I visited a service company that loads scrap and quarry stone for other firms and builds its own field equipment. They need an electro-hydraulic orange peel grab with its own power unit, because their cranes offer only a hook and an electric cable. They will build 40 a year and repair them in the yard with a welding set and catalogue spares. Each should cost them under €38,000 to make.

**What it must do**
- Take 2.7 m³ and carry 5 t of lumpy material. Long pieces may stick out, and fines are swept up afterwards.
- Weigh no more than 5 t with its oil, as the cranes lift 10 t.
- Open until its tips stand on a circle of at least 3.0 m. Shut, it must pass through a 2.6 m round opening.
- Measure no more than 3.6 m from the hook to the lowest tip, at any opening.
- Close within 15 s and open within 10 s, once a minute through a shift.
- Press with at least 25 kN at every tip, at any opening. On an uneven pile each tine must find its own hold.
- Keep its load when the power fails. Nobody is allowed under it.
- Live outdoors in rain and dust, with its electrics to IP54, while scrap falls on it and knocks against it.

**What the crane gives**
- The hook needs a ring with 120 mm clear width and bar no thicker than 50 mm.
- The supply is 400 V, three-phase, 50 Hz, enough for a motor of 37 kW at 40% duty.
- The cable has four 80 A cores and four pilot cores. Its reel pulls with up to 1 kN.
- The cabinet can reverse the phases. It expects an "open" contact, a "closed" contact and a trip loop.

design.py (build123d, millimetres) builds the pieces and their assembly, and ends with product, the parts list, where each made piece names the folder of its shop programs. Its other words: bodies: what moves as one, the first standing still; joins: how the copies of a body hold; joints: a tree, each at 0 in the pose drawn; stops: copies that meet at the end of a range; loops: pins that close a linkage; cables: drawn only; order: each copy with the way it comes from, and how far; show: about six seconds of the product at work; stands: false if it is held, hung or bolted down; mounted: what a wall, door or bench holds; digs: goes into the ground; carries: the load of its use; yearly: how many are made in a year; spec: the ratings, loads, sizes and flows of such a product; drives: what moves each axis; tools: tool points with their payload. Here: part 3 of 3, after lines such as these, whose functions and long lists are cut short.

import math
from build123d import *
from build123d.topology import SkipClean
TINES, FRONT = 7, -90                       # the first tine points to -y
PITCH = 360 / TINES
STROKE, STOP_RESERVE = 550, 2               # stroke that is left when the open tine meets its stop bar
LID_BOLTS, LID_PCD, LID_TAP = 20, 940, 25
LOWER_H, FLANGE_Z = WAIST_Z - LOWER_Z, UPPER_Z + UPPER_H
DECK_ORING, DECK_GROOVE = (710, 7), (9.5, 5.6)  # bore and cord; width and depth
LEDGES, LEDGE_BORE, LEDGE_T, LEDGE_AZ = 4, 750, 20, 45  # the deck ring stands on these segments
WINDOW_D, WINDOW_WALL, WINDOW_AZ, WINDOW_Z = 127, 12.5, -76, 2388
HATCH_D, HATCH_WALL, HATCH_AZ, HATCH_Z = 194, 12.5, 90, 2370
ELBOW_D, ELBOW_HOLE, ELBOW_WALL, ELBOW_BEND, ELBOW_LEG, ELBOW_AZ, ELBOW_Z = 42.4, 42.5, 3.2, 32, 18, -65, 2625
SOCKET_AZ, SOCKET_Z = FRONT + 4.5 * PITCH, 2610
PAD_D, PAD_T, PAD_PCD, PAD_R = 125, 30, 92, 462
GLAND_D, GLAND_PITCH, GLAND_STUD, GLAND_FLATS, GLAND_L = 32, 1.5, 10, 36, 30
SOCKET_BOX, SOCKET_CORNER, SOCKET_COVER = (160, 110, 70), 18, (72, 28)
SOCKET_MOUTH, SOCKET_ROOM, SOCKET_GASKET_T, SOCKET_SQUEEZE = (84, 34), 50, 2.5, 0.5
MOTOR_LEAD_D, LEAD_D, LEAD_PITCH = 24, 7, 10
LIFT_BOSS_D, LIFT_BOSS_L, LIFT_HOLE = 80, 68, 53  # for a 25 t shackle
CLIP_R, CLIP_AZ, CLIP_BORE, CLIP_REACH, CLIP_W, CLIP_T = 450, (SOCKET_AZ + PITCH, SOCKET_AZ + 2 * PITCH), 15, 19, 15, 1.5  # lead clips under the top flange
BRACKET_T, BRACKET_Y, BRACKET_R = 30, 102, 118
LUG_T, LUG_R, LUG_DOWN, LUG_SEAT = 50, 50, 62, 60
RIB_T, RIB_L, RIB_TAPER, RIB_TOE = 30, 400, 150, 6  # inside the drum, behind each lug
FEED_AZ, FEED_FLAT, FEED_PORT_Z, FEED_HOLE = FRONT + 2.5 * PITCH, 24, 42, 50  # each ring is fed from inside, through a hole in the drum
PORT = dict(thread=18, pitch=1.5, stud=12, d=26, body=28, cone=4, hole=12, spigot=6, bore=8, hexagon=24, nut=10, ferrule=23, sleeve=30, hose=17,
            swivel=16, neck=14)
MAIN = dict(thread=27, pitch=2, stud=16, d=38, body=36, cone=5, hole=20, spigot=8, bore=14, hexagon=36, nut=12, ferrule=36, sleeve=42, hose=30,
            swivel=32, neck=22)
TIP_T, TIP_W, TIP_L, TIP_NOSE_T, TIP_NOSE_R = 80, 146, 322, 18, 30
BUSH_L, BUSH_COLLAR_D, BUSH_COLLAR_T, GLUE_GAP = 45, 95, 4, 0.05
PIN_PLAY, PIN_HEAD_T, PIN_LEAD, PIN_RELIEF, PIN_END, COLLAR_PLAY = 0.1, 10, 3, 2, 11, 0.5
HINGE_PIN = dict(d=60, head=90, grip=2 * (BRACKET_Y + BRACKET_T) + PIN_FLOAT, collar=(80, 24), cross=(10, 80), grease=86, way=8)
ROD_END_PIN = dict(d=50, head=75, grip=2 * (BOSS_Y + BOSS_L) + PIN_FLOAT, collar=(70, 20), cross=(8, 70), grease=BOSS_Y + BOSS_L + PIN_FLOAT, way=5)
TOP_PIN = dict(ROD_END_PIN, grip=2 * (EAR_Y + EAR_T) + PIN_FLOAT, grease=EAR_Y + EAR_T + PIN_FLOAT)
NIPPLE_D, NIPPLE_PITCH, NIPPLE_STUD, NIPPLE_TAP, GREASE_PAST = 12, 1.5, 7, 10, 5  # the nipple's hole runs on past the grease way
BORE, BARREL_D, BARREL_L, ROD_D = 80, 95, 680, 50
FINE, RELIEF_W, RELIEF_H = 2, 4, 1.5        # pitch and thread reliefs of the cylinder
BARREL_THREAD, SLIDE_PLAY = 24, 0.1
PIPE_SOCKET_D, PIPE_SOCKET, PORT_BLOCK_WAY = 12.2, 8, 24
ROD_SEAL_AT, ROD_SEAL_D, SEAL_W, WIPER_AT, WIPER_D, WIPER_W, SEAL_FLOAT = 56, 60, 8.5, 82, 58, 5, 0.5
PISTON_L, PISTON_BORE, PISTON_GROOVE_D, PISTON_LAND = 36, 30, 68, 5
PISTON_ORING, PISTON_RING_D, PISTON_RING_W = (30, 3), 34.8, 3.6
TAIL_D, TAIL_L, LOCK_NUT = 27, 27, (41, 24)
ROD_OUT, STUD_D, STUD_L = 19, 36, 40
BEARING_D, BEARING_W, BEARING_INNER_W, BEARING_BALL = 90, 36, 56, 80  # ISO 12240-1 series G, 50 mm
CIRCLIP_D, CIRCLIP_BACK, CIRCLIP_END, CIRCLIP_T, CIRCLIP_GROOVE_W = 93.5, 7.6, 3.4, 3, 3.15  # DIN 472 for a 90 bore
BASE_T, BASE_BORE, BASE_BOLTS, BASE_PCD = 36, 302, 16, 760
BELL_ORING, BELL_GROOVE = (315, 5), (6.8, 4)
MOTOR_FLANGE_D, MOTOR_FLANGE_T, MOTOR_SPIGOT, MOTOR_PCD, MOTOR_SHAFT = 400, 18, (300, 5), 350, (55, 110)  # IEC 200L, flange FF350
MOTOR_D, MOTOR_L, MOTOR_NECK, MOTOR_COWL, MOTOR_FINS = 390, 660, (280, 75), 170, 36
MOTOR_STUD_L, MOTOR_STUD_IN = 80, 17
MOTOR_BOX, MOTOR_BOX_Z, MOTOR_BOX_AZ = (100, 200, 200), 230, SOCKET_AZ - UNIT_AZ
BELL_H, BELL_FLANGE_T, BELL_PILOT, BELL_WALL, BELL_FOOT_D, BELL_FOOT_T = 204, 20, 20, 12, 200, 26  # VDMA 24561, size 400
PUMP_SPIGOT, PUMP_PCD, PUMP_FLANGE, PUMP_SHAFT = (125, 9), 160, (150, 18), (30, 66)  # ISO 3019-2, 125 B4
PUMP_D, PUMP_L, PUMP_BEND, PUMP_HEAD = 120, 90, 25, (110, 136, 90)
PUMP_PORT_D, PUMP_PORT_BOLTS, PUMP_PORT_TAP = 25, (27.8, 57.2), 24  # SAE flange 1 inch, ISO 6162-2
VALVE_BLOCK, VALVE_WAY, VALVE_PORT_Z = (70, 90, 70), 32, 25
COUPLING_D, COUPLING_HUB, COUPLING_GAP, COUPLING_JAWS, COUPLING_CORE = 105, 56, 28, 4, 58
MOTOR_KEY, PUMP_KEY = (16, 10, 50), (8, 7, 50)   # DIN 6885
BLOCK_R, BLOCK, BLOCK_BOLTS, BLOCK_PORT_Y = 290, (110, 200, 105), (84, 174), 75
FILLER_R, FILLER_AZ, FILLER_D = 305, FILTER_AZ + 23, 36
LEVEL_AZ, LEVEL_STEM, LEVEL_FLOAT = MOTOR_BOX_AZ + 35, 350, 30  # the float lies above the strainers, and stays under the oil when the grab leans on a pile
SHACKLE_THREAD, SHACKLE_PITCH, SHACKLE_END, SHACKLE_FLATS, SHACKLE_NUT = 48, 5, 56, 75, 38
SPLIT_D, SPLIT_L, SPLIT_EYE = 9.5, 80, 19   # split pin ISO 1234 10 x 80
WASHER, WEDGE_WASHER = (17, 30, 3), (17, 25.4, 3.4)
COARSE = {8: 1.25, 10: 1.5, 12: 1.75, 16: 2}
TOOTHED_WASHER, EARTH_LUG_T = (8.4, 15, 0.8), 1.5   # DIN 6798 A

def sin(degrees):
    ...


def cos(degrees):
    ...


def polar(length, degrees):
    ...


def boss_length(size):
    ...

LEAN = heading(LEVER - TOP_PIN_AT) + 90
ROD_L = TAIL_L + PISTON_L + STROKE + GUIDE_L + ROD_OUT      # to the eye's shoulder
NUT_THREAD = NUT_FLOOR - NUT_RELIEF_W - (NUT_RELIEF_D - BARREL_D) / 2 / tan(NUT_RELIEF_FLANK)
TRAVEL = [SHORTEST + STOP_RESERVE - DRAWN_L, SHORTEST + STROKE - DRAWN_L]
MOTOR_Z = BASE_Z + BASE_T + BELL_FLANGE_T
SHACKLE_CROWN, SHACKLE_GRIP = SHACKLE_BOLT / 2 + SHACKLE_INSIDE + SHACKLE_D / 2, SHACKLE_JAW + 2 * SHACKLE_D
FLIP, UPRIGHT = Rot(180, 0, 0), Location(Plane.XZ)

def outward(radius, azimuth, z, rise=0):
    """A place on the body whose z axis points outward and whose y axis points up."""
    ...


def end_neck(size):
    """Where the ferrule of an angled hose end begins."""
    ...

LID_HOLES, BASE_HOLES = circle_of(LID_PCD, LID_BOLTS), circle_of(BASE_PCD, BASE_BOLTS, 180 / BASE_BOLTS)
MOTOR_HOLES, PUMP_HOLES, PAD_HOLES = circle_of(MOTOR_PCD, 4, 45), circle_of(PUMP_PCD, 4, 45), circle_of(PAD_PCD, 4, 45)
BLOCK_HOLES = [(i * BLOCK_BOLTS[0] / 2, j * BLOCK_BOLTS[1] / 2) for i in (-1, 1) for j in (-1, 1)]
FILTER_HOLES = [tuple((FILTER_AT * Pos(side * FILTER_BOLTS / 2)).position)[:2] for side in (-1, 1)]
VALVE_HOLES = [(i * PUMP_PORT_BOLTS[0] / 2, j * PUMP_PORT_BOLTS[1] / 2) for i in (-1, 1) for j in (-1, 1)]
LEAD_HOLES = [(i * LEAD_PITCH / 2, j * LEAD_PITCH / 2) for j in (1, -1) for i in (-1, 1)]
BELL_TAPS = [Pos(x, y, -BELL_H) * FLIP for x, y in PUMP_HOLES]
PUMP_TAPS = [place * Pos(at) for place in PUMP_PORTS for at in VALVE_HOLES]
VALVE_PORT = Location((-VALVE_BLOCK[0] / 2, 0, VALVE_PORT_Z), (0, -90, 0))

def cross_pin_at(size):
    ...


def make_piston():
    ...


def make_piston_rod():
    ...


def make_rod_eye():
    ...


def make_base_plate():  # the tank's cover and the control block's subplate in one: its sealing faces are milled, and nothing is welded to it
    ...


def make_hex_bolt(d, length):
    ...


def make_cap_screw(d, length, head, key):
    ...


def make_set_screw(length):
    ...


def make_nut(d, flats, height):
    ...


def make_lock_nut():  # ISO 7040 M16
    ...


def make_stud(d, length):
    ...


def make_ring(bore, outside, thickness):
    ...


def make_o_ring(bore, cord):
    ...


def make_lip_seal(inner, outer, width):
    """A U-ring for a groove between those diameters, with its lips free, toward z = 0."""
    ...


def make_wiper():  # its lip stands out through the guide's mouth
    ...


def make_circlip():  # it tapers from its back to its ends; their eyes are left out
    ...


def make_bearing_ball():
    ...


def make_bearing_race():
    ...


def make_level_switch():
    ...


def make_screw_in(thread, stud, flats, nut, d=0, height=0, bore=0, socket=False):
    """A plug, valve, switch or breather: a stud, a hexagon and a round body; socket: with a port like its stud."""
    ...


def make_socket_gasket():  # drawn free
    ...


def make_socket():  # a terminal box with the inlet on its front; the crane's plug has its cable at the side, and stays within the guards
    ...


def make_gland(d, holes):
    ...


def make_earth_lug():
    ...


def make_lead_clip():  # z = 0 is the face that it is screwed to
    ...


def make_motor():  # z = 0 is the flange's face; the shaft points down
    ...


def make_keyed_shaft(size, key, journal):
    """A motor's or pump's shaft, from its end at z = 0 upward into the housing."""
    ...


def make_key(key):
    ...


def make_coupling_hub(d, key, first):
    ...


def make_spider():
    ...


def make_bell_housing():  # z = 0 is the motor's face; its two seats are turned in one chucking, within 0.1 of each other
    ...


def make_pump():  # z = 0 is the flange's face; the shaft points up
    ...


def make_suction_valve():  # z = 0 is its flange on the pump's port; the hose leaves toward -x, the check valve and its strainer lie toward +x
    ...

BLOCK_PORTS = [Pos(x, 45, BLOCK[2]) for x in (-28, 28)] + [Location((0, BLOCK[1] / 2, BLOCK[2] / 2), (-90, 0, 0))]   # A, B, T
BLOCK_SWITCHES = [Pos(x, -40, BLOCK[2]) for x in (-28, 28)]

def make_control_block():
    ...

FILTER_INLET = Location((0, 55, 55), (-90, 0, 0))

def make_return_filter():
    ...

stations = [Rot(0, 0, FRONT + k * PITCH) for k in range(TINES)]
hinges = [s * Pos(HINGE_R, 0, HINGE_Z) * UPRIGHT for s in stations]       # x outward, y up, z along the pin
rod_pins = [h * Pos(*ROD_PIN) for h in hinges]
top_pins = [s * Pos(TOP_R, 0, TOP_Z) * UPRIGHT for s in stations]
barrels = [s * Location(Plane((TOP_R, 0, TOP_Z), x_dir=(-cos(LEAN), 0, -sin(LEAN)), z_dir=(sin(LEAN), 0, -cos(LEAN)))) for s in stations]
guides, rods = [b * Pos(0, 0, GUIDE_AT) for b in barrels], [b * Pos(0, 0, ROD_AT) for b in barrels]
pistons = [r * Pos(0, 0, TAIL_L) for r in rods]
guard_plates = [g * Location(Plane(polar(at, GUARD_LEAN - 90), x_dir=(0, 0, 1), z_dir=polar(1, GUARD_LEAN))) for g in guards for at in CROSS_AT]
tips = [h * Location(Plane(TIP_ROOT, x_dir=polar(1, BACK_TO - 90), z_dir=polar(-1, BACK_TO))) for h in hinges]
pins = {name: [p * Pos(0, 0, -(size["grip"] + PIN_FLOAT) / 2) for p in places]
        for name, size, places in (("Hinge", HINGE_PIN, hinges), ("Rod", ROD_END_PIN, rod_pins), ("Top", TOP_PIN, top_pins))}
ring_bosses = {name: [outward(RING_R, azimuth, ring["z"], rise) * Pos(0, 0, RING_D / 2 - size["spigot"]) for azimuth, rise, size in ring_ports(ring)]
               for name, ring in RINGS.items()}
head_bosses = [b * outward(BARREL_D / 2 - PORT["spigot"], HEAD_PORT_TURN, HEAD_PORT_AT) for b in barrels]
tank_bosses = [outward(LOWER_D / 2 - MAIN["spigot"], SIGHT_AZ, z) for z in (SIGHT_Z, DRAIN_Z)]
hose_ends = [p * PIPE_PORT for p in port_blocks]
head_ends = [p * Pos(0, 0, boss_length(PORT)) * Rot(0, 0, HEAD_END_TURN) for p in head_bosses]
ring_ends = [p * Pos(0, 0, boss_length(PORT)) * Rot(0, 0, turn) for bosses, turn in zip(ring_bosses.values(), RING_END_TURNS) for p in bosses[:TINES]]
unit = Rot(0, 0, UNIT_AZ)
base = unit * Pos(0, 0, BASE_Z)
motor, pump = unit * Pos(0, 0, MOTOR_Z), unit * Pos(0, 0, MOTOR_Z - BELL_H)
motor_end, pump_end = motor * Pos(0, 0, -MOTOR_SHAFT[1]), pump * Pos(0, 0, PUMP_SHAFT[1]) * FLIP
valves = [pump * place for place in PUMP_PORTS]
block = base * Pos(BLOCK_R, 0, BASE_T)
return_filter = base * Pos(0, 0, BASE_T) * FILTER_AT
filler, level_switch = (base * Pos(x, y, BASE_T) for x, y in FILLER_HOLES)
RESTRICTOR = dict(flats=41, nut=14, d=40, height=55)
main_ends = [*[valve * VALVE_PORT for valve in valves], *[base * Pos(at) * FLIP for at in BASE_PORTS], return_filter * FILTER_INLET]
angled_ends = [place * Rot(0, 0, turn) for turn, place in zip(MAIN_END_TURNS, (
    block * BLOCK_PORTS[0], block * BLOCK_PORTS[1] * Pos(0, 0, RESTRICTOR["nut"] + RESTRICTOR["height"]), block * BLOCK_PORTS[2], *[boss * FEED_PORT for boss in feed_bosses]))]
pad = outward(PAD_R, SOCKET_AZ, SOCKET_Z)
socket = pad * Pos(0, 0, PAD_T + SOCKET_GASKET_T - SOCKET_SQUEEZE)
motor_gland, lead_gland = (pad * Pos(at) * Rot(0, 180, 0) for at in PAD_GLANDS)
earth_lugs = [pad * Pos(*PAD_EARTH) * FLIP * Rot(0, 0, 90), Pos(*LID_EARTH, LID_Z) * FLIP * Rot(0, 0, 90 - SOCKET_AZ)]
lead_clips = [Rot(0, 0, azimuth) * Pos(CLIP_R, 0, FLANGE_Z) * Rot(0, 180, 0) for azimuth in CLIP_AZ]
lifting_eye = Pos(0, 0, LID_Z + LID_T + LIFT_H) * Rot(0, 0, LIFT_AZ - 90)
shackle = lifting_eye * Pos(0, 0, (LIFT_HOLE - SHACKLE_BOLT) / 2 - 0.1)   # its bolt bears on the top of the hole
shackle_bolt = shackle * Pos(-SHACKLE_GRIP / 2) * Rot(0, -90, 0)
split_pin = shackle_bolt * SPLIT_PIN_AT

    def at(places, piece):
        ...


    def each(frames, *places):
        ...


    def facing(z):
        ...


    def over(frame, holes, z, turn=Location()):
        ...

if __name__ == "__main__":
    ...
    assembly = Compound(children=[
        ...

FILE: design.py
        *at(each(guides, Pos(0, 0, ROD_SEAL_AT + SEAL_FLOAT / 2)), make_lip_seal(ROD_D, ROD_SEAL_D, SEAL_W - SEAL_FLOAT)),  # Rod seal
        *at(each(guides, Pos(0, 0, WIPER_AT + SEAL_FLOAT / 2)), make_wiper()),  # Wiper
        *at(rods, make_piston_rod()),  # Piston rod
        *at(pistons, make_piston()),  # Piston
        *at(each(each(pistons, Pos(0, 0, PISTON_L / 2)), *facing(PISTON_L / 2 - PISTON_LAND - SEAL_FLOAT / 2)), make_lip_seal(PISTON_GROOVE_D, BORE, SEAL_W - SEAL_FLOAT)),  # Piston seal
        *at(each(pistons, Pos(0, 0, PISTON_L / 2)), make_o_ring(*PISTON_ORING)),  # Piston O-ring
        *at(each(pistons, FLIP), make_nut(TAIL_D, *LOCK_NUT)),  # Piston nut
        *at(each(rods, Pos(0, 0, ROD_L)), make_rod_eye()),  # Rod eye
        *at(rod_pins, make_bearing_race()),  # Bearing race
        *at(rod_pins, make_bearing_ball()),  # Bearing ball
        *at(each(rod_pins, *facing((BEARING_W + CIRCLIP_T) / 2)), make_circlip()),  # Circlip
        # power unit
        base * Pos(0, 0, -DECK_GROOVE[1] / 2) * make_o_ring(*DECK_ORING),  # Deck O-ring-1
        base * make_base_plate(),  # Base plate-1
        *at(over(base, BASE_HOLES, BASE_T), make_hex_bolt(12, 50)),  # Base bolt
        base * Pos(0, 0, BASE_T - BELL_GROOVE[1] / 2) * make_o_ring(*BELL_ORING),  # Bell O-ring-1
        motor * make_bell_housing(),  # Bell housing-1
        motor * make_motor(),  # Motor-1
        motor_end * make_keyed_shaft(MOTOR_SHAFT, MOTOR_KEY, 2 * MOTOR_NECK[1]),  # Motor shaft-1
        *at(over(base, MOTOR_HOLES, BASE_T - MOTOR_STUD_IN + MOTOR_STUD_L), make_stud(16, MOTOR_STUD_L)),  # Motor stud
        *at(over(motor, MOTOR_HOLES, MOTOR_FLANGE_T), make_ring(*WASHER)),  # Motor washer
        *at(over(motor, MOTOR_HOLES, MOTOR_FLANGE_T + WASHER[2]), make_lock_nut()),  # Motor nut
        pump * make_pump(),  # Pump-1
        pump_end * make_keyed_shaft(PUMP_SHAFT, PUMP_KEY, PUMP_L / 2 + 10),  # Pump shaft-1
        *at(over(pump, PUMP_HOLES, -PUMP_FLANGE[1], FLIP), make_cap_screw(12, 35, 18, 10)),  # Pump screw
        motor_end * Pos(MOTOR_SHAFT[0] / 2 - 0.6 * MOTOR_KEY[1], 0, COUPLING_HUB / 2) * make_key(MOTOR_KEY),  # Motor key-1
        pump_end * Pos(PUMP_SHAFT[0] / 2 - 0.6 * PUMP_KEY[1], 0, COUPLING_HUB / 2) * make_key(PUMP_KEY),  # Pump key-1
        motor_end * make_coupling_hub(MOTOR_SHAFT[0], MOTOR_KEY, 0),  # Motor hub-1
        pump_end * make_coupling_hub(PUMP_SHAFT[0], PUMP_KEY, 180 / COUPLING_JAWS),  # Pump hub-1
        motor_end * Pos(0, 0, -COUPLING_GAP) * make_spider(),  # Spider-1
        *at([end * outward(shaft[0] / 2 + 0.4 * key[1] + 20, 0, COUPLING_HUB / 2) for end, shaft, key in ((motor_end, MOTOR_SHAFT, MOTOR_KEY), (pump_end, PUMP_SHAFT, PUMP_KEY))], make_set_screw(20)),  # Set screw
        *at(valves, make_suction_valve()),  # Suction valve
        *at([place for valve in valves for place in over(valve, VALVE_HOLES, VALVE_BLOCK[2])], make_cap_screw(12, 90, 18, 10)),  # Valve screw
        block * make_control_block(),  # Control block-1
        *at(over(block, BLOCK_HOLES, BLOCK[2]), make_cap_screw(10, 120, 16, 8)),  # Block screw
        block * BLOCK_PORTS[1] * make_screw_in(MAIN["thread"], MAIN["stud"], **RESTRICTOR, bore=MAIN["bore"], socket=True),  # Restrictor-1
        *at(each([block], *BLOCK_SWITCHES), make_screw_in(12, 12, 24, 12, 24, 45)),  # Pressure switch
        return_filter * make_return_filter(),  # Return filter-1
        *at(over(base, FILTER_HOLES, BASE_T + 10), make_hex_bolt(8, 20)),  # Filter bolt
        filler * make_screw_in(FILLER_D, 16, 46, 25, 70, 50),  # Filler breather-1
        level_switch * make_level_switch(),  # Level switch-1
        # supply
        pad * Pos(0, 0, PAD_T - SOCKET_SQUEEZE / 2) * make_socket_gasket(),  # Socket gasket-1
        socket * make_socket(),  # Socket-1
        *at(over(socket, PAD_HOLES, SOCKET_BOX[2] - 10), make_cap_screw(8, 70, 13, 6)),  # Socket screw
        motor_gland * make_gland(MOTOR_LEAD_D, [(0, 0)]),  # Motor gland-1
        lead_gland * make_gland(LEAD_D, LEAD_HOLES),  # Lead gland-1
        *at(earth_lugs, make_earth_lug()),  # Earth lug
        *at(each(earth_lugs, Pos(0, 0, EARTH_LUG_T)), make_ring(*TOOTHED_WASHER)),  # Toothed washer
        *at(each(earth_lugs, Pos(0, 0, EARTH_LUG_T + TOOTHED_WASHER[2])), make_hex_bolt(8, 12)),  # Earth bolt
        *at(lead_clips, make_lead_clip()),  # Lead clip
        *at(each(lead_clips, Pos(0, 0, CLIP_T)), make_hex_bolt(8, 12)),  # Clip bolt
    ])


# ================================================================ product
YELLOW, S355, S235, WEAR, PIN_STEEL = "#f9b800 paint", "structural steel S355", "mild steel S235", "wear steel 450 HB", "alloy steel 42CrMo4"
STATIONS = range(1, TINES + 1)


def made(material, *names, finish=YELLOW, **more):
    return {name: {"folder": name.lower().replace(" ", "_"), "material": material, "finish": finish, **more} for name in names}


def bought(name, finish="zinc steel", material="steel", **more):
    return {"bought": name, "finish": finish, "material": material, **more}


def xyz(v):
    return [round(c, 8) for c in v]


def point(place, z=0):
    return xyz((place * Pos(0, 0, z)).position)


def way(place, x=0, y=0, z=1):
    return xyz((place * Pos(x, y, z)).position - place.position)


def thread(male, d, pitch, z0, z1, place=Location()):
    return {"male": male, "d": d, "pitch": pitch, "from": point(place, z0), "to": point(place, z1)}


def stud(size):
    return thread(True, size["thread"], size["pitch"], 0, -size["stud"])


def ports(places):
    return [thread(False, MAIN["thread"], MAIN["pitch"], 0, -MAIN["stud"] - 4, place) for place in places]


def one(name, k, rank=0):
    """The copy at station k; rank counts on in rows of seven."""
    return f"{name}-{k + rank * TINES}"

def two(name, k):
    return [f"{name}-{2 * k - 1}", f"{name}-{2 * k}"]


def many(name, count, first=1):
    return [f"{name}-{n}" for n in range(first, first + count)]


def welds(piece, *others):
    return [[piece, other, "weld"] for other in others]  # MAG fillet and butt welds; their beads are left out


def put(names, direction, travel, **more):
    return {"put": [names] if isinstance(names, str) else names, "from": direction, "travel": travel, **more}


def led(name, *moves, **more):
    """A step of several straight moves, from the copy's place outward."""
    return {"put": [name], "path": list(moves), **more}


def group(name, first, *steps):
    return {"group": name, "steps": [{"put": [first] if isinstance(first, str) else first}, *steps]}


UP, DOWN = [0, 0, 1], [0, 0, -1]

pieces = {
    **made(S355, "Tank floor", "Lower drum", "Waist ring", "Upper drum", "Deck post", "Deck ledge", "Deck ring", "Top flange", "Window collar", "Hatch collar", "Socket pad",
           "Cable eye", "Hinge bracket", "Bracket boss", "Stop bar", "Cylinder lug", "Lug rib", "Upper ring line", "Lower ring line", "Ring clamp", "Port boss", "Feed boss",
           "Tank boss", "Lid", "Lifting lug", "Lifting boss", "Vent stub", "Vent hood",
           "Side plate", "Back strip", "Gusset", "Doubler", "Hub", "Rod boss", "Barrel cap", "Clevis ear", "Port block", "Pipe stay", "Base plate"),
    **made(S235, "Guard strip left", "Guard strip right", "Guard plate", "Pocket plate", "Barrel pipe"),
    **made(S355, "Hinge collar", "Pin collar"),
    **made(WEAR, "Blade", "Tip"),
    **made(PIN_STEEL, "Hinge pin", "Rod pin", "Top pin"),
    **made("phosphor bronze", "Hinge bush", finish="phosphor bronze"),
    **made("case-hardening steel 16MnCr5", "Lug bush", finish="steel"),
    **made("cast iron", "Rod guide", "Piston", finish="cast iron"),
    **made(S355, "Barrel", threads=[thread(True, BARREL_D, FINE, BARREL_L - BARREL_THREAD, BARREL_L)]),
    **made("steel C45", "Cap nut", threads=[thread(False, BARREL_D, FINE, 0, NUT_THREAD)]),
    **made("steel C45", "Rod eye", threads=[thread(False, STUD_D, FINE, 0, STUD_L + 2 * FINE)]),
    **made("steel C45", "Piston rod", finish="chrome", threads=[thread(True, TAIL_D, FINE, 0, TAIL_L), thread(True, STUD_D, FINE, ROD_L + RELIEF_W, ROD_L + STUD_L)]),
    "Air elbow": bought("welding elbow 90 deg 42.4 x 3.2, one long leg", YELLOW, S235),
    "Guard screw": {"bought": "ISO10642 M8x16", "finish": YELLOW},
    "Lid bolt": {"bought": "ISO4017 M16x55", "finish": YELLOW},
    "Lid washer": bought("wedge-locking washer pair DIN 25201 M16, 17 x 25.4 x 3.4", YELLOW),
    "Base bolt": {"bought": "ISO4017 M12x50"},
    "Motor stud": {"bought": "ROD M16x80"},
    "Motor washer": {"bought": "ISO7089 M16"},
    "Motor nut": {"bought": "ISO7040 M16"},
    "Pump screw": {"bought": "ISO4762 M12x35"},
    "Valve screw": {"bought": "ISO4762 M12x90"},
    "Block screw": {"bought": "ISO4762 M10x120"},
    "Socket screw": {"bought": "ISO4762 M8x70"},
    "Filter bolt": {"bought": "ISO4017 M8x20"},
    "Earth bolt": {"bought": "ISO4017 M8x12"},
    "Clip bolt": {"bought": "ISO4017 M8x12"},
    "Set screw": {"bought": "ISO4026 M8x20"},
    "Guide O-ring": {"bought": "ORING 73x4", "material": "rubber NBR"},
    "Back-up ring": bought("PTFE back-up ring, scarf-cut, 73.6 x 80 x 1.5", "white plastic", "PTFE", flexible=True),
    "Piston O-ring": {"bought": "ORING 30x3", "material": "rubber NBR"},
    "Deck O-ring": {"bought": "ORING 710x7", "material": "rubber NBR"},
    "Bell O-ring": {"bought": "ORING 315x5", "material": "rubber NBR"},
    "Rod seal": bought("hydraulic rod seal, fabric-backed U-ring 50 x 60 x 8, 250 bar", "black rubber", "rubber NBR"),
    "Wiper": bought("hydraulic wiper seal 50 x 58 x 5/8", "black rubber", "rubber NBR"),
    "Piston seal": bought("hydraulic piston seal, fabric-backed U-ring 68 x 80 x 8, 250 bar", "black rubber", "rubber NBR"),
    "Piston nut": bought("all-metal self-locking nut M27x2", threads=[thread(False, TAIL_D, FINE, 0, LOCK_NUT[1])]),
    "Bearing race": bought("spherical plain bearing GEH 50 ES, 50 x 90 x 56, dynamic rating 245 kN", "steel", grams=560),
    "Bearing ball": bought("spherical plain bearing GEH 50 ES, 50 x 90 x 56, dynamic rating 245 kN", "steel", grams=990),
    "Circlip": bought("internal circlip DIN 472 90 x 3", "blackened steel", "spring steel", flexible=True),
    # Spring pins are drawn as driven in, closed to their holes and without their slot
    "Hinge spring pin": bought("spring pin ISO 8752 10 x 80", YELLOW, "spring steel"),
    "Spring pin": bought("spring pin ISO 8752 8 x 70", YELLOW, "spring steel"),
    "Grease nipple": bought("grease nipple DIN 71412 A M12x1.5", YELLOW, threads=[thread(True, NIPPLE_D, NIPPLE_PITCH, 0, -NIPPLE_STUD)]),
    # Hose ends come crimped on their hoses, which stand under cables, and are fitted with them
    "Hose end": bought("swivel hose end DN10 M18x1.5 with seal, 330 bar", YELLOW, threads=[stud(PORT)]),
    "Main hose end": bought("swivel hose end DN19 M27x2 with seal, 350 bar", threads=[stud(MAIN)]),
    "Angled hose end": bought("swivel hose end 45 deg DN10 M18x1.5 with seal, 330 bar", YELLOW, threads=[stud(PORT)]),
    "Angled main hose end": bought("swivel hose end 45 deg DN19 M27x2 with seal, 350 bar", threads=[stud(MAIN)]),
    "Sight glass": bought("oil sight glass M27x2 with seal", "brass", "brass", threads=[thread(True, MAIN["thread"], MAIN["pitch"], 0, -12)]),
    "Drain plug": bought("magnetic drain plug DIN 908 M27x2 with seal", YELLOW, threads=[stud(MAIN)]),
    "Shackle": bought("dee shackle 25 t", YELLOW),
    "Shackle bolt": bought("bolt of the dee shackle 25 t", YELLOW, threads=[thread(True, SHACKLE_THREAD, SHACKLE_PITCH, 4 - SHACKLE_GRIP, -SHACKLE_GRIP - SHACKLE_END)]),
    "Shackle nut": bought("lock nut M48 of the dee shackle 25 t", YELLOW, threads=[thread(False, SHACKLE_THREAD, SHACKLE_PITCH, 0, SHACKLE_NUT)]),
    "Oval link": bought("forged master link 45 x 250 x 135, 25 t", YELLOW),
    "Motor": bought("three-phase motor IEC 200L B5, 400 V 30 kW (37 kW at 40% duty) 1470 rpm IP55, with winding thermostats", "blue grey paint", "cast iron", grams=250000),
    "Motor shaft": bought("three-phase motor IEC 200L B5, 400 V 30 kW (37 kW at 40% duty) 1470 rpm IP55, with winding thermostats", "steel"),
    "Pump": bought("reversible bent-axis piston pump 63 cc 350 bar, ISO 3019-2 125 B4, two SAE 1 inch ports", "dark grey paint", "cast iron", grams=18500,
                   threads=[thread(False, 12, COARSE[12], 0, -PUMP_PORT_TAP, place) for place in PUMP_TAPS]),
    "Pump shaft": bought("reversible bent-axis piston pump 63 cc 350 bar, ISO 3019-2 125 B4, two SAE 1 inch ports", "steel"),
    "Bell housing": bought("bell housing VDMA 24561 size 400 x 204, oil-tight, motor flange FF350 to pump flange 125 B4", "aluminium", "aluminium",
                           threads=[thread(False, 12, COARSE[12], 0, 2 - BELL_FOOT_T, place) for place in BELL_TAPS]),
    "Motor key": bought("parallel key DIN 6885 B 16 x 10 x 50", "steel"),
    "Pump key": bought("parallel key DIN 6885 B 8 x 7 x 50", "steel"),
    "Motor hub": bought("jaw coupling size 48, 525 N m", "steel", threads=[thread(False, 8, COARSE[8], MOTOR_SHAFT[0] / 2 + 4, COUPLING_D / 2, outward(0, 0, COUPLING_HUB / 2))]),
    "Pump hub": bought("jaw coupling size 48, 525 N m", "steel", threads=[thread(False, 8, COARSE[8], PUMP_SHAFT[0] / 2 + 3, COUPLING_D / 2, outward(0, 0, COUPLING_HUB / 2))]),
    "Spider": bought("jaw coupling size 48, 525 N m", "red plastic", "TPU"),
    "Suction valve": bought("flange-on suction check valve DN40 with strainer and O-ring, SAE 1 inch, 350 bar, opens at 0.05 bar", grams=4200, threads=ports([VALVE_PORT])),
    "Control block": bought("grab control block NG15 with piloted checks, reliefs 220 and 150 bar, O-rings", "blackened steel", grams=17000,
                            threads=ports(BLOCK_PORTS) + [thread(False, 12, 1.5, 0, -15, place) for place in BLOCK_SWITCHES]),
    "Restrictor": bought("one-way restrictor valve M27x2, 315 bar", threads=[stud(MAIN), *ports([Pos(0, 0, RESTRICTOR["nut"] + RESTRICTOR["height"])])]),
    "Pressure switch": bought("pressure switch 50 to 300 bar, 250 V 4 A, M12x1.5, with keyed plug", grams=120, threads=[thread(True, 12, 1.5, 0, -12)]),
    "Return filter": bought("tank-top return filter 160 l/min, 25 micron, with seal", "aluminium", "aluminium", grams=2200, threads=ports([FILTER_INLET])),
    "Filler breather": bought("filler breather M36x2 with seal, dipstick and spill valve", "black plastic", "PA6", grams=180, threads=[thread(True, FILLER_D, 2, 0, -16)]),
    "Level switch": bought("float level switch with 80 C oil thermostat, 250 V 2 A, M36x2 with seal and keyed plug", "brass", "brass", grams=350, threads=[thread(True, FILLER_D, 2, 0, -16)]),
    "Socket": bought("heavy-duty inlet socket on a terminal box, with cover, 400 V, 4 x 80 A and 4 x 16 A, IP65", YELLOW, "aluminium", grams=1900),
    "Socket gasket": bought("flange gasket of the inlet socket, 2.5 thick", "black rubber", "rubber NBR"),
    "Motor gland": bought("cable gland M32x1.5 with seal and strain relief, IP68, for 18 to 25", "nickel", "brass", threads=[thread(True, GLAND_D, GLAND_PITCH, 0, -GLAND_STUD)]),
    "Lead gland": bought("cable gland M32x1.5 with seal and strain relief, IP68, insert for 4 x 7", "nickel", "brass", threads=[thread(True, GLAND_D, GLAND_PITCH, 0, -GLAND_STUD)]),
    "Toothed washer": bought("toothed lock washer DIN 6798 A 8.4", material="spring steel"),
    "Earth lug": bought("cable lug 16 mm2 M8", "tin", "copper"),
    "Lead clip": bought("rubber-lined cable P-clip 15 for M8"),
    "Split pin": bought("split pin ISO 1234 10 x 80", YELLOW, set=True),
}

bodies = {"frame": ["Lower drum-1"]}
joints, loops, stops, drives, tools = [], [], [], [], []
# Rod eyes, cap nuts, studs and all screws without a lock washer or lock nut go in with threadlocker, and the pump's flange
# is bedded in sealant; neither is listed as a join
joins = [
    *welds("Lower drum-1", "Tank floor-1", "Waist ring-1", *many("Deck post", LEDGES), *many("Deck ledge", LEDGES), *many("Tank boss", 2), *many("Hinge bracket", 2 * TINES)),
    *welds("Deck ring-1", *many("Deck ledge", LEDGES)),
    *[[f"Deck ledge-{n + 1}", f"Deck ledge-{(n + 1) % LEDGES + 1}", "weld"] for n in range(LEDGES)],
    *welds("Upper drum-1", "Waist ring-1", "Top flange-1", "Window collar-1", "Hatch collar-1", "Air elbow-1", "Socket pad-1",
           *[one(name, k) for name in ("Cylinder lug", "Lug rib", "Ring clamp", "Guard strip left", "Guard strip right") for k in STATIONS]),
    *welds("Upper ring line-1", "Feed boss-1", *many("Port boss", TINES), *many("Ring clamp", TINES)),
    *welds("Lower ring line-1", "Feed boss-2", *many("Port boss", TINES, TINES + 1), *many("Ring clamp", TINES)),
    *welds("Top flange-1", "Cable eye-1", *many("Cylinder lug", TINES), *many("Lug rib", TINES)),
    *welds("Lid-1", "Lifting lug-1", "Vent stub-1"), *welds("Lifting lug-1", "Lifting boss-1"), *welds("Vent stub-1", "Vent hood-1"),
]
for k in STATIONS:
    sides, brackets, ears, bosses, doublers = (two(name, k) for name in ("Side plate", "Hinge bracket", "Clevis ear", "Rod boss", "Doubler"))
    bodies[f"tine {k}"] = [*sides, *bosses, *doublers, *two("Gusset", k), *two("Hinge bush", k), one("Grease nipple", k, 1),
                           *[one(name, k) for name in ("Back strip", "Pocket plate", "Blade", "Tip", "Hub", "Rod pin", "Pin collar", "Spring pin", "Bearing ball")]]
    bodies[f"barrel {k}"] = [*ears, one("Port boss", k, 2), one("Angled hose end", k, 2), one("Hose end", k), one("Port block", k),
                             one("Pin collar", k, 1), one("Spring pin", k, 1), one("Grease nipple", k, 2),
                             *[one(name, k) for name in ("Barrel", "Barrel cap", "Barrel pipe", "Pipe stay", "Rod guide", "Cap nut", "Guide O-ring", "Back-up ring", "Rod seal", "Wiper", "Top pin")]]
    bodies[f"rod {k}"] = [*two("Piston seal", k), *two("Circlip", k), *[one(name, k) for name in ("Piston rod", "Piston", "Piston O-ring", "Piston nut", "Rod eye", "Bearing race")]]
    for n in (0, 1):
        joins += welds(sides[n], bosses[n], doublers[n], two("Gusset", k)[n], *[one(name, k) for name in ("Hub", "Back strip", "Pocket plate", "Blade", "Tip")])
        joins += welds(brackets[n], two("Bracket boss", k)[n], one("Stop bar", k), one(("Guard strip right", "Guard strip left")[n], k))
        joins += welds(one("Blade", k), two("Gusset", k)[n]) + welds(one("Hub", k), doublers[n]) + welds(one("Barrel cap", k), ears[n])
        joins += [[two("Hinge bush", k)[n], one("Hub", k), "glue"]]  # anaerobic retaining adhesive
    joins += welds(one("Tip", k), one("Blade", k), one("Back strip", k))
    joins += welds(two("Bracket boss", k)[1], one("Hinge collar", k)) + welds(bosses[1], one("Pin collar", k)) + welds(ears[1], one("Pin collar", k, 1))
    joins += welds(one("Barrel", k), one("Barrel cap", k), one("Barrel pipe", k), one("Port boss", k, 2))
    joins += welds(one("Port block", k), one("Barrel pipe", k), one("Pipe stay", k)) + welds(one("Barrel cap", k), one("Pipe stay", k))
    joins += [[one("Lug bush", k), one("Cylinder lug", k), "press"], [one("Hinge spring pin", k), one("Hinge pin", k), "press"],
              [one("Spring pin", k), one("Rod pin", k), "press"], [one("Spring pin", k, 1), one("Top pin", k), "press"]]
    joins += [[one("Piston O-ring", k), one("Piston", k), "press"]]  # it is only squeezed between its groove and the rod
    joins += [[one("Bearing race", k), one("Rod eye", k), "press"], *[[clip, one("Rod eye", k), "snap"] for clip in two("Circlip", k)]]
    hinge = hinges[k - 1]
    # Swing (-1.5 to 6.3 degrees) and tine (-6 to 60) list no range: they follow the stroke through the loop
    joints += [{"name": f"swing {k}", "type": "hinge", "on": "frame", "moves": f"barrel {k}", "at": point(top_pins[k - 1]), "axis": way(hinge)},
               {"name": f"cylinder {k}", "type": "slide", "on": f"barrel {k}", "moves": f"rod {k}", "at": point(guides[k - 1]), "axis": way(barrels[k - 1]), "range": TRAVEL},
               {"name": f"tine {k}", "type": "hinge", "on": "frame", "moves": f"tine {k}", "at": point(hinge), "axis": way(hinge)}]
    loops.append({"between": [f"rod {k}", f"tine {k}"], "at": point(rod_pins[k - 1]), "axis": way(hinge)})
    stops += [{"joint": f"cylinder {k}", "at": TRAVEL[0], "between": [sides[0], one("Stop bar", k)]},
              {"joint": f"cylinder {k}", "at": TRAVEL[1], "between": [one("Piston", k), one("Rod guide", k)]}]
    # 220 bar closes with 110 kN, 150 bar opens with 46. All seven share one pump of 88 l/min and, as their brake, the block's piloted checks
    drives.append({"joint": f"cylinder {k}", "by": [one("Barrel", k), one("Piston", k)], "rated": 110000, "peak": 110000, "speed": 42, "brake": True})
    tools.append({"on": one("Tip", k), "at": xyz((tips[k - 1] * Pos(TIP_L, 0, TIP_NOSE_T)).position), "payload_kg": 715})  # a seventh of 5 t

bodies.update({"rotor": ["Motor shaft-1", "Pump shaft-1", "Motor key-1", "Pump key-1", "Motor hub-1", "Pump hub-1", "Spider-1", *many("Set screw", 2)],
               "shackle": ["Shackle-1", "Shackle bolt-1", "Shackle nut-1", "Split pin-1"], "link": ["Oval link-1"]})
joints += [{"name": "motor", "type": "hinge", "on": "frame", "moves": "rotor", "at": point(motor), "axis": UP},
           {"name": "shackle", "type": "hinge", "on": "frame", "moves": "shackle", "at": point(shackle), "axis": way(shackle, 1, 0, 0), "slack": True},
           {"name": "link", "type": "hinge", "on": "shackle", "moves": "link", "at": point(shackle, SHACKLE_CROWN), "axis": way(shackle, 1, 0, 0), "slack": True}]
drives.append({"joint": "motor", "by": ["Motor-1", "Motor shaft-1"], "rated": 195, "peak": 480, "speed": 8820})  # 240 N m at 40% duty; the pump takes 237 at 220 bar


# ---------------------------------------------------------------- order of assembly
def pin_steps(kind, k, cross, nipple, size):
    place = pins[kind][k - 1]
    return [put(one(f"{kind} pin", k), way(place, z=-1), cross_pin_at(size) + size["cross"][0] / 2 + PIN_END + 1),
            put(cross, way(place, 0, -1, 0), size["cross"][1] + 1), put(nipple, way(place, z=-1), 12)]


# Seals are stretched or folded into their grooves, the stop bars are set at a trial fit of tines and cylinders, and the tines
# are swung as the cylinders are pinned; the steps below are straight moves in the drawn pose
order = [
    {"put": ["Tank floor-1"]}, put("Lower drum-1", UP, 50), put(many("Deck post", LEDGES), UP, 650), *[put(name, UP, 180) for name in many("Deck ledge", LEDGES)],
    put("Deck ring-1", UP, 160), put(many("Tank boss", 2), way(tank_bosses[0]), 30), put("Waist ring-1", UP, 30), put("Upper drum-1", UP, 60),
    put(many("Lug rib", TINES), UP, RIB_L + 10),
    *[step for n, name in ((1, "lower"), (0, "upper")) for step in (
        group(f"{name} ring", f"{name.title()} ring line-1", put(f"Feed boss-{n + 1}", way(ring_bosses[name][-1]), 30),
              *[put(one("Port boss", k, n), way(ring_bosses[name][k - 1]), 20) for k in STATIONS]),
        put(f"@{name} ring", UP, 640))],
    *[put(one("Ring clamp", k), way(stations[k - 1], 1, 0, 0), 60) for k in STATIONS],
    *[put(name, xyz(polar(1, azimuth)), 70) for name, azimuth in (("Window collar-1", WINDOW_AZ), ("Hatch collar-1", HATCH_AZ), ("Air elbow-1", ELBOW_AZ),
                                                                 ("Socket pad-1", SOCKET_AZ))],
    put("Top flange-1", UP, 50), put("Cable eye-1", way(pad), 30),
    *[put(names, way(stations[k - 1], 1, 0, 0), 250) for k in STATIONS
      for names in (one("Cylinder lug", k), two("Hinge bracket", k), one("Stop bar", k), [one("Guard strip left", k), one("Guard strip right", k)])],
    *[put(name, way(hinges[k - 1], z=side), BRACKET_T + 20) for k in STATIONS for name, side in zip(two("Bracket boss", k), (1, -1))],
    *[put(one("Hinge collar", k), way(hinges[k - 1]), 20) for k in STATIONS],
    *[put(one("Lug bush", k), way(hinges[k - 1]), LUG_T + 5) for k in STATIONS],
    put(["Drain plug-1", "Sight glass-1"], way(tank_bosses[0]), 20),
    *[led(one("Angled hose end", k, rank), way(ring_ends[k - 1 + rank * TINES], z=15), way(stations[k - 1], 100, aside, 0), way(stations[k - 1], 500, 0, 0))
      for rank, aside in enumerate((-110, 110)) for k in STATIONS],
]
for k in STATIONS:
    hinge, barrel = hinges[k - 1], barrels[k - 1]
    near, far, out, back = way(hinge, z=-1), way(hinge), way(barrel), way(barrel, z=-1)
    sides, bosses, doublers, gussets, bushes = (two(name, k) for name in ("Side plate", "Rod boss", "Doubler", "Gusset", "Hinge bush"))
    order += [
        group(f"tine {k}", sides[0], put(one("Pocket plate", k), far, 30), put(one("Back strip", k), far, 130), put(one("Hub", k), far, 60), put(sides[1], far, 60),
              *[put([bosses[n], doublers[n]], (near, far)[n], 70) for n in (0, 1)], put(one("Pin collar", k), far, 20),
              put(one("Blade", k), way(hinge, -1, 0, 0), 60), put(one("Tip", k), way(tips[k - 1], 1, 0, 0), 40),
              *[put(gussets[n], (near, far)[n], 220) for n in (0, 1)], *[put(bushes[n], (near, far)[n], BUSH_L + 5) for n in (0, 1)]),
        put(f"@tine {k}", way(hinge, cos(-30), sin(-30), 0), 350),
        *pin_steps("Hinge", k, one("Hinge spring pin", k), one("Grease nipple", k), HINGE_PIN)]
for k in STATIONS:
    hinge, barrel = hinges[k - 1], barrels[k - 1]
    near, far, out, back = way(hinge, z=-1), way(hinge), way(barrel), way(barrel, z=-1)
    order += [
        group(f"guide {k}", one("Rod guide", k), put(one("Back-up ring", k), back, 45), put(one("Guide O-ring", k), back, 45),
              put(one("Rod seal", k), out, 40), put(one("Wiper", k), out, 15)),
        group(f"piston {k}", one("Piston", k), put(one("Piston O-ring", k), out, 30), put(two("Piston seal", k)[0], back, 25), put(two("Piston seal", k)[1], out, 25)),
        group(f"eye {k}", one("Rod eye", k), put(two("Circlip", k)[0], near, 15), put([one("Bearing race", k), one("Bearing ball", k)], far, 60), put(two("Circlip", k)[1], far, 15)),
        group(f"rod {k}", one("Piston rod", k), put(f"@guide {k}", back, 220), put(f"@piston {k}", back, 70), put(one("Piston nut", k), back, 25)),
        group(f"cylinder {k}", one("Barrel", k), put(one("Barrel cap", k), back, 45), put(two("Clevis ear", k), back, 20), put(one("Pin collar", k, 1), far, 20),
              put(one("Port boss", k, 2), way(head_bosses[k - 1]), 20), put(one("Pipe stay", k), way(barrel, 1, 0, 0), 20),
              put(one("Barrel pipe", k), way(barrel, 1, 0, 0), 20), led(one("Port block", k), way(barrel, z=-PIPE_SOCKET - 4), way(barrel, 30, 0, 0)),
              put(f"@rod {k}", out, 200), put(one("Cap nut", k), out, STROKE + 110), put(f"@eye {k}", out, STUD_L + 5)),
        put(f"@cylinder {k}", way(hinge, cos(LEAN), sin(LEAN), 0), 450),
        *pin_steps("Top", k, one("Spring pin", k, 1), one("Grease nipple", k, 2), TOP_PIN),
        *pin_steps("Rod", k, one("Spring pin", k), one("Grease nipple", k, 1), ROD_END_PIN),
        put(one("Angled hose end", k, 2), way(head_bosses[k - 1]), 15), led(one("Hose end", k), way(hose_ends[k - 1], z=15), way(barrel, -20, -130, 30), way(barrel, -400, -60, 0)),
        put(two("Guard plate", k), way(guard_plates[2 * k - 1]), 20), put(many("Guard screw", 4, 4 * k - 3), way(guard_plates[2 * k - 1]), 20)]
key_side = way(unit, 1, 0, 0)
order += [
    group("motor", ["Motor-1", "Motor shaft-1"], put("Motor key-1", key_side, 15), put("Motor hub-1", DOWN, 60), put("Set screw-1", key_side, 25)),
    group("pump", ["Pump-1", "Pump shaft-1"], put("Pump key-1", key_side, 15), put("Pump hub-1", UP, 60), put("Set screw-2", key_side, 40), put("Spider-1", UP, 35)),
    group("power unit", "Base plate-1", put(many("Motor stud", 4), UP, 25), put("Bell O-ring-1", UP, 80), put("Bell housing-1", UP, 260), put("@motor", UP, 160),
          *[led(f"{name}-{n + 1}", [0, 0, 28], way(unit, 2 * x, 2 * y, 0)) for name in ("Motor washer", "Motor nut") for n, (x, y) in enumerate(MOTOR_HOLES)],
          put("@pump", DOWN, 110), *[led(f"Pump screw-{n + 1}", [0, 0, -40], way(unit, 5 * x, 5 * y, 0)) for n, (x, y) in enumerate(PUMP_HOLES)],
          *[step for n, valve in enumerate(valves) for step in (put(f"Suction valve-{n + 1}", way(valve), 20), put(many("Valve screw", 4, 4 * n + 1), way(valve), 100))],
          put("Control block-1", UP, 20), put(many("Block screw", 4), UP, 130), put(["Restrictor-1", *many("Pressure switch", 2)], UP, 20),
          put("Return filter-1", UP, 290), put(many("Filter bolt", 2), UP, 30), put("Filler breather-1", UP, 20), put("Level switch-1", UP, LEVEL_STEM + 10),
          *[put(f"Main hose end-{n + 1}", way(end), 20) for n, end in enumerate(main_ends)], *[put(f"Angled main hose end-{n + 1}", way(angled_ends[n]), 20) for n in range(3)]),
    put("Deck O-ring-1", UP, 840), put("@power unit", UP, 1360), put(many("Base bolt", BASE_BOLTS), UP, 55),
    *[led(f"Angled main hose end-{n + 1}", way(angled_ends[n], z=80), [0, 0, 650]) for n in (4, 3)],
    put("Socket gasket-1", way(pad), 20), put("Socket-1", way(pad), 20), put(many("Socket screw", 4), way(pad), 80),
    *[led(name, way(motor_gland, z=60), [0, 0, 200]) for name in ("Motor gland-1", "Lead gland-1")],
    *[led(name, way(earth_lugs[0], z=100), [0, 0, 300]) for name in ("Earth lug-1", "Toothed washer-1", "Earth bolt-1")],
    *[led(f"{name}-{n + 1}", [0, 0, -35], way(clip, 70, 0, 0), [0, 0, 120]) for name in ("Lead clip", "Clip bolt") for n, clip in enumerate(lead_clips)],
    group("vent", "Vent stub-1", put("Vent hood-1", UP, 25)),
    group("lid", "Lid-1", put("Lifting lug-1", UP, 20), put("Lifting boss-1", way(lifting_eye, 1, 0, 0), LIFT_BOSS_L + 5), put("@vent", UP, 20), put("Earth lug-2", DOWN, 10), put("Toothed washer-2", DOWN, 10), put("Earth bolt-2", DOWN, 20)),
    put("@lid", UP, 60), put(many("Lid washer", LID_BOLTS), UP, 10), put(many("Lid bolt", LID_BOLTS), UP, 60),
    # The link hangs on the crane's hook over the lug; the shackle is threaded through it aslant, and comes upright as it is lowered
    put("Oval link-1", UP, 150),
    led("Shackle-1", way(shackle, 5, 0, 40), way(shackle, 30, 0, 15), way(shackle, 120, 0, 0),
        turn={"at": point(shackle * Pos(1000)), "axis": way(shackle, 0, 1, 0), "angle": 10}),
    put("Shackle bolt-1", way(shackle_bolt), SHACKLE_GRIP + SHACKLE_END + 8), put("Shackle nut-1", way(shackle_bolt, z=-1), SHACKLE_END + 7),
    put("Split pin-1", way(split_pin), SPLIT_L),
]


# ---------------------------------------------------------------- hoses and leads
def mouth(place, size, angled=False):
    """Where the hose leaves its end."""
    return place * (end_neck(size) if angled else Pos(0, 0, size["nut"])) * Pos(0, 0, size["sleeve"])


def hose(size, finish, start, end, reach, body="frame"):
    """One sweep from mouth to mouth; reach: how far it keeps the direction of each."""
    sweep_line = Edge.make_bezier(start.position, point(start, reach[0]), point(end, reach[1]), end.position)
    return cable(size["hose"], finish, *[["frame" if k else body, xyz(sweep_line @ (k / 4)), xyz(sweep_line % (k / 4))] for k in range(5)])


def via(frame, at, direction):
    return ["frame", xyz((frame * Pos(*at)).position), way(frame, *Vector(direction).normalized())]


def cable(d, finish, *through):
    return {"d": d, "finish": finish, "through": list(through)}


# Supply: one rail, 400 V three-phase 50 Hz, 69 A at most, from the crane's cable reel to the socket. Fuses, overload relay, the two
# interlocked reversing contactors and the stop button, which drops both, are in the crane's cabinet.
# Motor: U, V, W and earth by the 4 x 16 mm2 lead from the socket's 80 A contacts. Piloted checks hold the tines, so there is no brake coil.
# Pilot contacts, 16 A, in the crane's 230 V contactor circuit: 1 is common, 2 the closed and 3 the open pressure switch, each by a 2 x 1.5 mm2 lead.
# Contact 4 is the trip loop, which drops both contactors: the winding's thermostats, by a 2 x 1.5 mm2 pair in the motor's lead,
# in series with the oil's level and 80 C contacts, by a 2 x 1.5 mm2 lead.
# Earth: 16 mm2 from the socket to the body's earth bolt and on to the lid's.
# Oil: each pump port - base plate - block; port A - upper ring - piston sides; port B - restrictor - lower ring - rod sides.
# Returning oil goes back to the pump; a suction valve makes up what is short, and port T takes what is over to the filter and the tank.
# Hoses: at the cylinders DN10 EN 857 2SC, 330 bar, which bends to R 90; the five main ones, all inside the body, DN19 EN 856 4SP, 350 bar, R 240.
HEAD_REACH, ROD_REACH, PUMP_REACH, FEED_REACH, RETURN_REACH = (72, 70), (110, 145), (95, 140), ((160, 150), (190, 200)), (190, 160)
TERMINALS = PAD_T + SOCKET_GASKET_T - SOCKET_SQUEEZE + SOCKET_ROOM   # from the glands to the floor of the terminal box
lead_ways = [[via(lead_gland, (x, y, z), (0, 0, 1)) for z in (-TERMINALS, GLAND_L + 5)] for x, y in LEAD_HOLES]
cables = [
    *[hose(PORT, YELLOW, mouth(head_ends[k], PORT, True), mouth(ring_ends[k], PORT, True), HEAD_REACH, f"barrel {k + 1}") for k in range(TINES)],
    *[hose(PORT, YELLOW, mouth(hose_ends[k], PORT), mouth(ring_ends[k + TINES], PORT, True), ROD_REACH, f"barrel {k + 1}") for k in range(TINES)],
    *[hose(MAIN, "black rubber", mouth(main_ends[n], MAIN), mouth(main_ends[2 + n], MAIN), PUMP_REACH) for n in (0, 1)],
    *[hose(MAIN, "black rubber", mouth(angled_ends[n], MAIN, True), mouth(angled_ends[3 + n], MAIN, True), FEED_REACH[n]) for n in (0, 1)],
    hose(MAIN, "black rubber", mouth(angled_ends[2], MAIN, True), mouth(main_ends[4], MAIN), RETURN_REACH),
    cable(MOTOR_LEAD_D, "black rubber", *[via(motor_gland, (0, 0, z), (0, 0, 1)) for z in (-TERMINALS, GLAND_L + 5)],
          via(Rot(0, 0, SOCKET_AZ), (MOTOR_D / 2 + 45, 0, MOTOR_Z + MOTOR_BOX_Z + MOTOR_BOX[2] / 2 + 35), (0, 0, -1))),
    *[cable(LEAD_D, "grey rubber", *lead_ways[1 - n],
            *[step for k, clip in enumerate(lead_clips) for step in (
                via(Rot(0, 0, CLIP_AZ[k] - PITCH / 2), (CLIP_R - 70 + 9 * n, 0, FLANGE_Z - 40), (0, 1, 0.3 * (k == 0))),   # past the ribs
                via(clip, (CLIP_REACH - LEAD_D * (n - 0.5), 0, CLIP_BORE / 2 + 1.5 * CLIP_T), (0, 1, 0)))],
            via(block * place, (0, 0, 200), (0, 0, -1)), via(block * place, (0, 0, 57), (0, 0, -1))) for n, place in enumerate(BLOCK_SWITCHES)],
    cable(LEAD_D, "grey rubber", *lead_ways[2], via(level_switch, (0, 0, 400), (0, 0, -1)), via(level_switch, (0, 0, 59), (0, 0, -1))),
    cable(LEAD_D, "green rubber", *lead_ways[3], via(pad, (15, -110, -90), (0, -0.9, 1)), via(earth_lugs[0], (33, 0, 4), (-1, 0, 0))),
    cable(LEAD_D, "green rubber", via(earth_lugs[0], (33, 0, 4), (1, 0, 0)), via(pad, (-90, -210, -75), (-1, 0, -0.3)),   # the loop lets the lid be lifted to reach its bolt
          via(pad, (-150, -40, -130), (0, 1, 0)), via(earth_lugs[1], (33, 0, 4), (-1, 0, 0))),
]


def stroke_all(to, turns, seconds):
    return {"move": {**{f"cylinder {k}": to for k in STATIONS}, "motor": 360 * turns}, "seconds": seconds}


product = {
    "name": "Electro-hydraulic orange peel grab, seven tines",
    "yearly": 40,
    "pieces": pieces, "bodies": bodies, "joins": joins, "joints": joints, "loops": loops, "stops": stops, "drives": drives, "tools": tools, "cables": cables, "order": order,
    "show": [stroke_all(TRAVEL[0], -0.25, 1.9), stroke_all(TRAVEL[1], 0.15, 3.1)],
    "stands": False, "mounted": ["Oval link-1"],  # it hangs on the crane's hook, and is parked open on its tips
    "digs": [copy for k in STATIONS for copy in (*two("Side plate", k), one("Back strip", k), one("Blade", k), one("Tip", k))],
    "carries": [{"on": many("Blade", TINES), "newtons": 49000}],
    "spec": {"grams": 4280000,
             "volts": 400, "watts": 37000, "ip": 54,  # of motor, socket and switches; the room round them is aired and drained
             "loads": [{"in": "Barrel-1", "bar": 220}, {"on": "Tip-1", "newtons": 32000, "way": way(hinges[0], 1, 0, 0)}],  # the relief's setting, and the bite that it gives
             "flows": [{"of": "oil", "bar": bar, "in": point(ring_bosses[name][-1], FEED_PORT_Z),
                        "out": point(ring_bosses[name][0], boss_length(PORT) - PORT["stud"] - 3), "bore": PORT["bore"] - 1}
                       for name, bar in (("upper", 220), ("lower", 150))]},
}
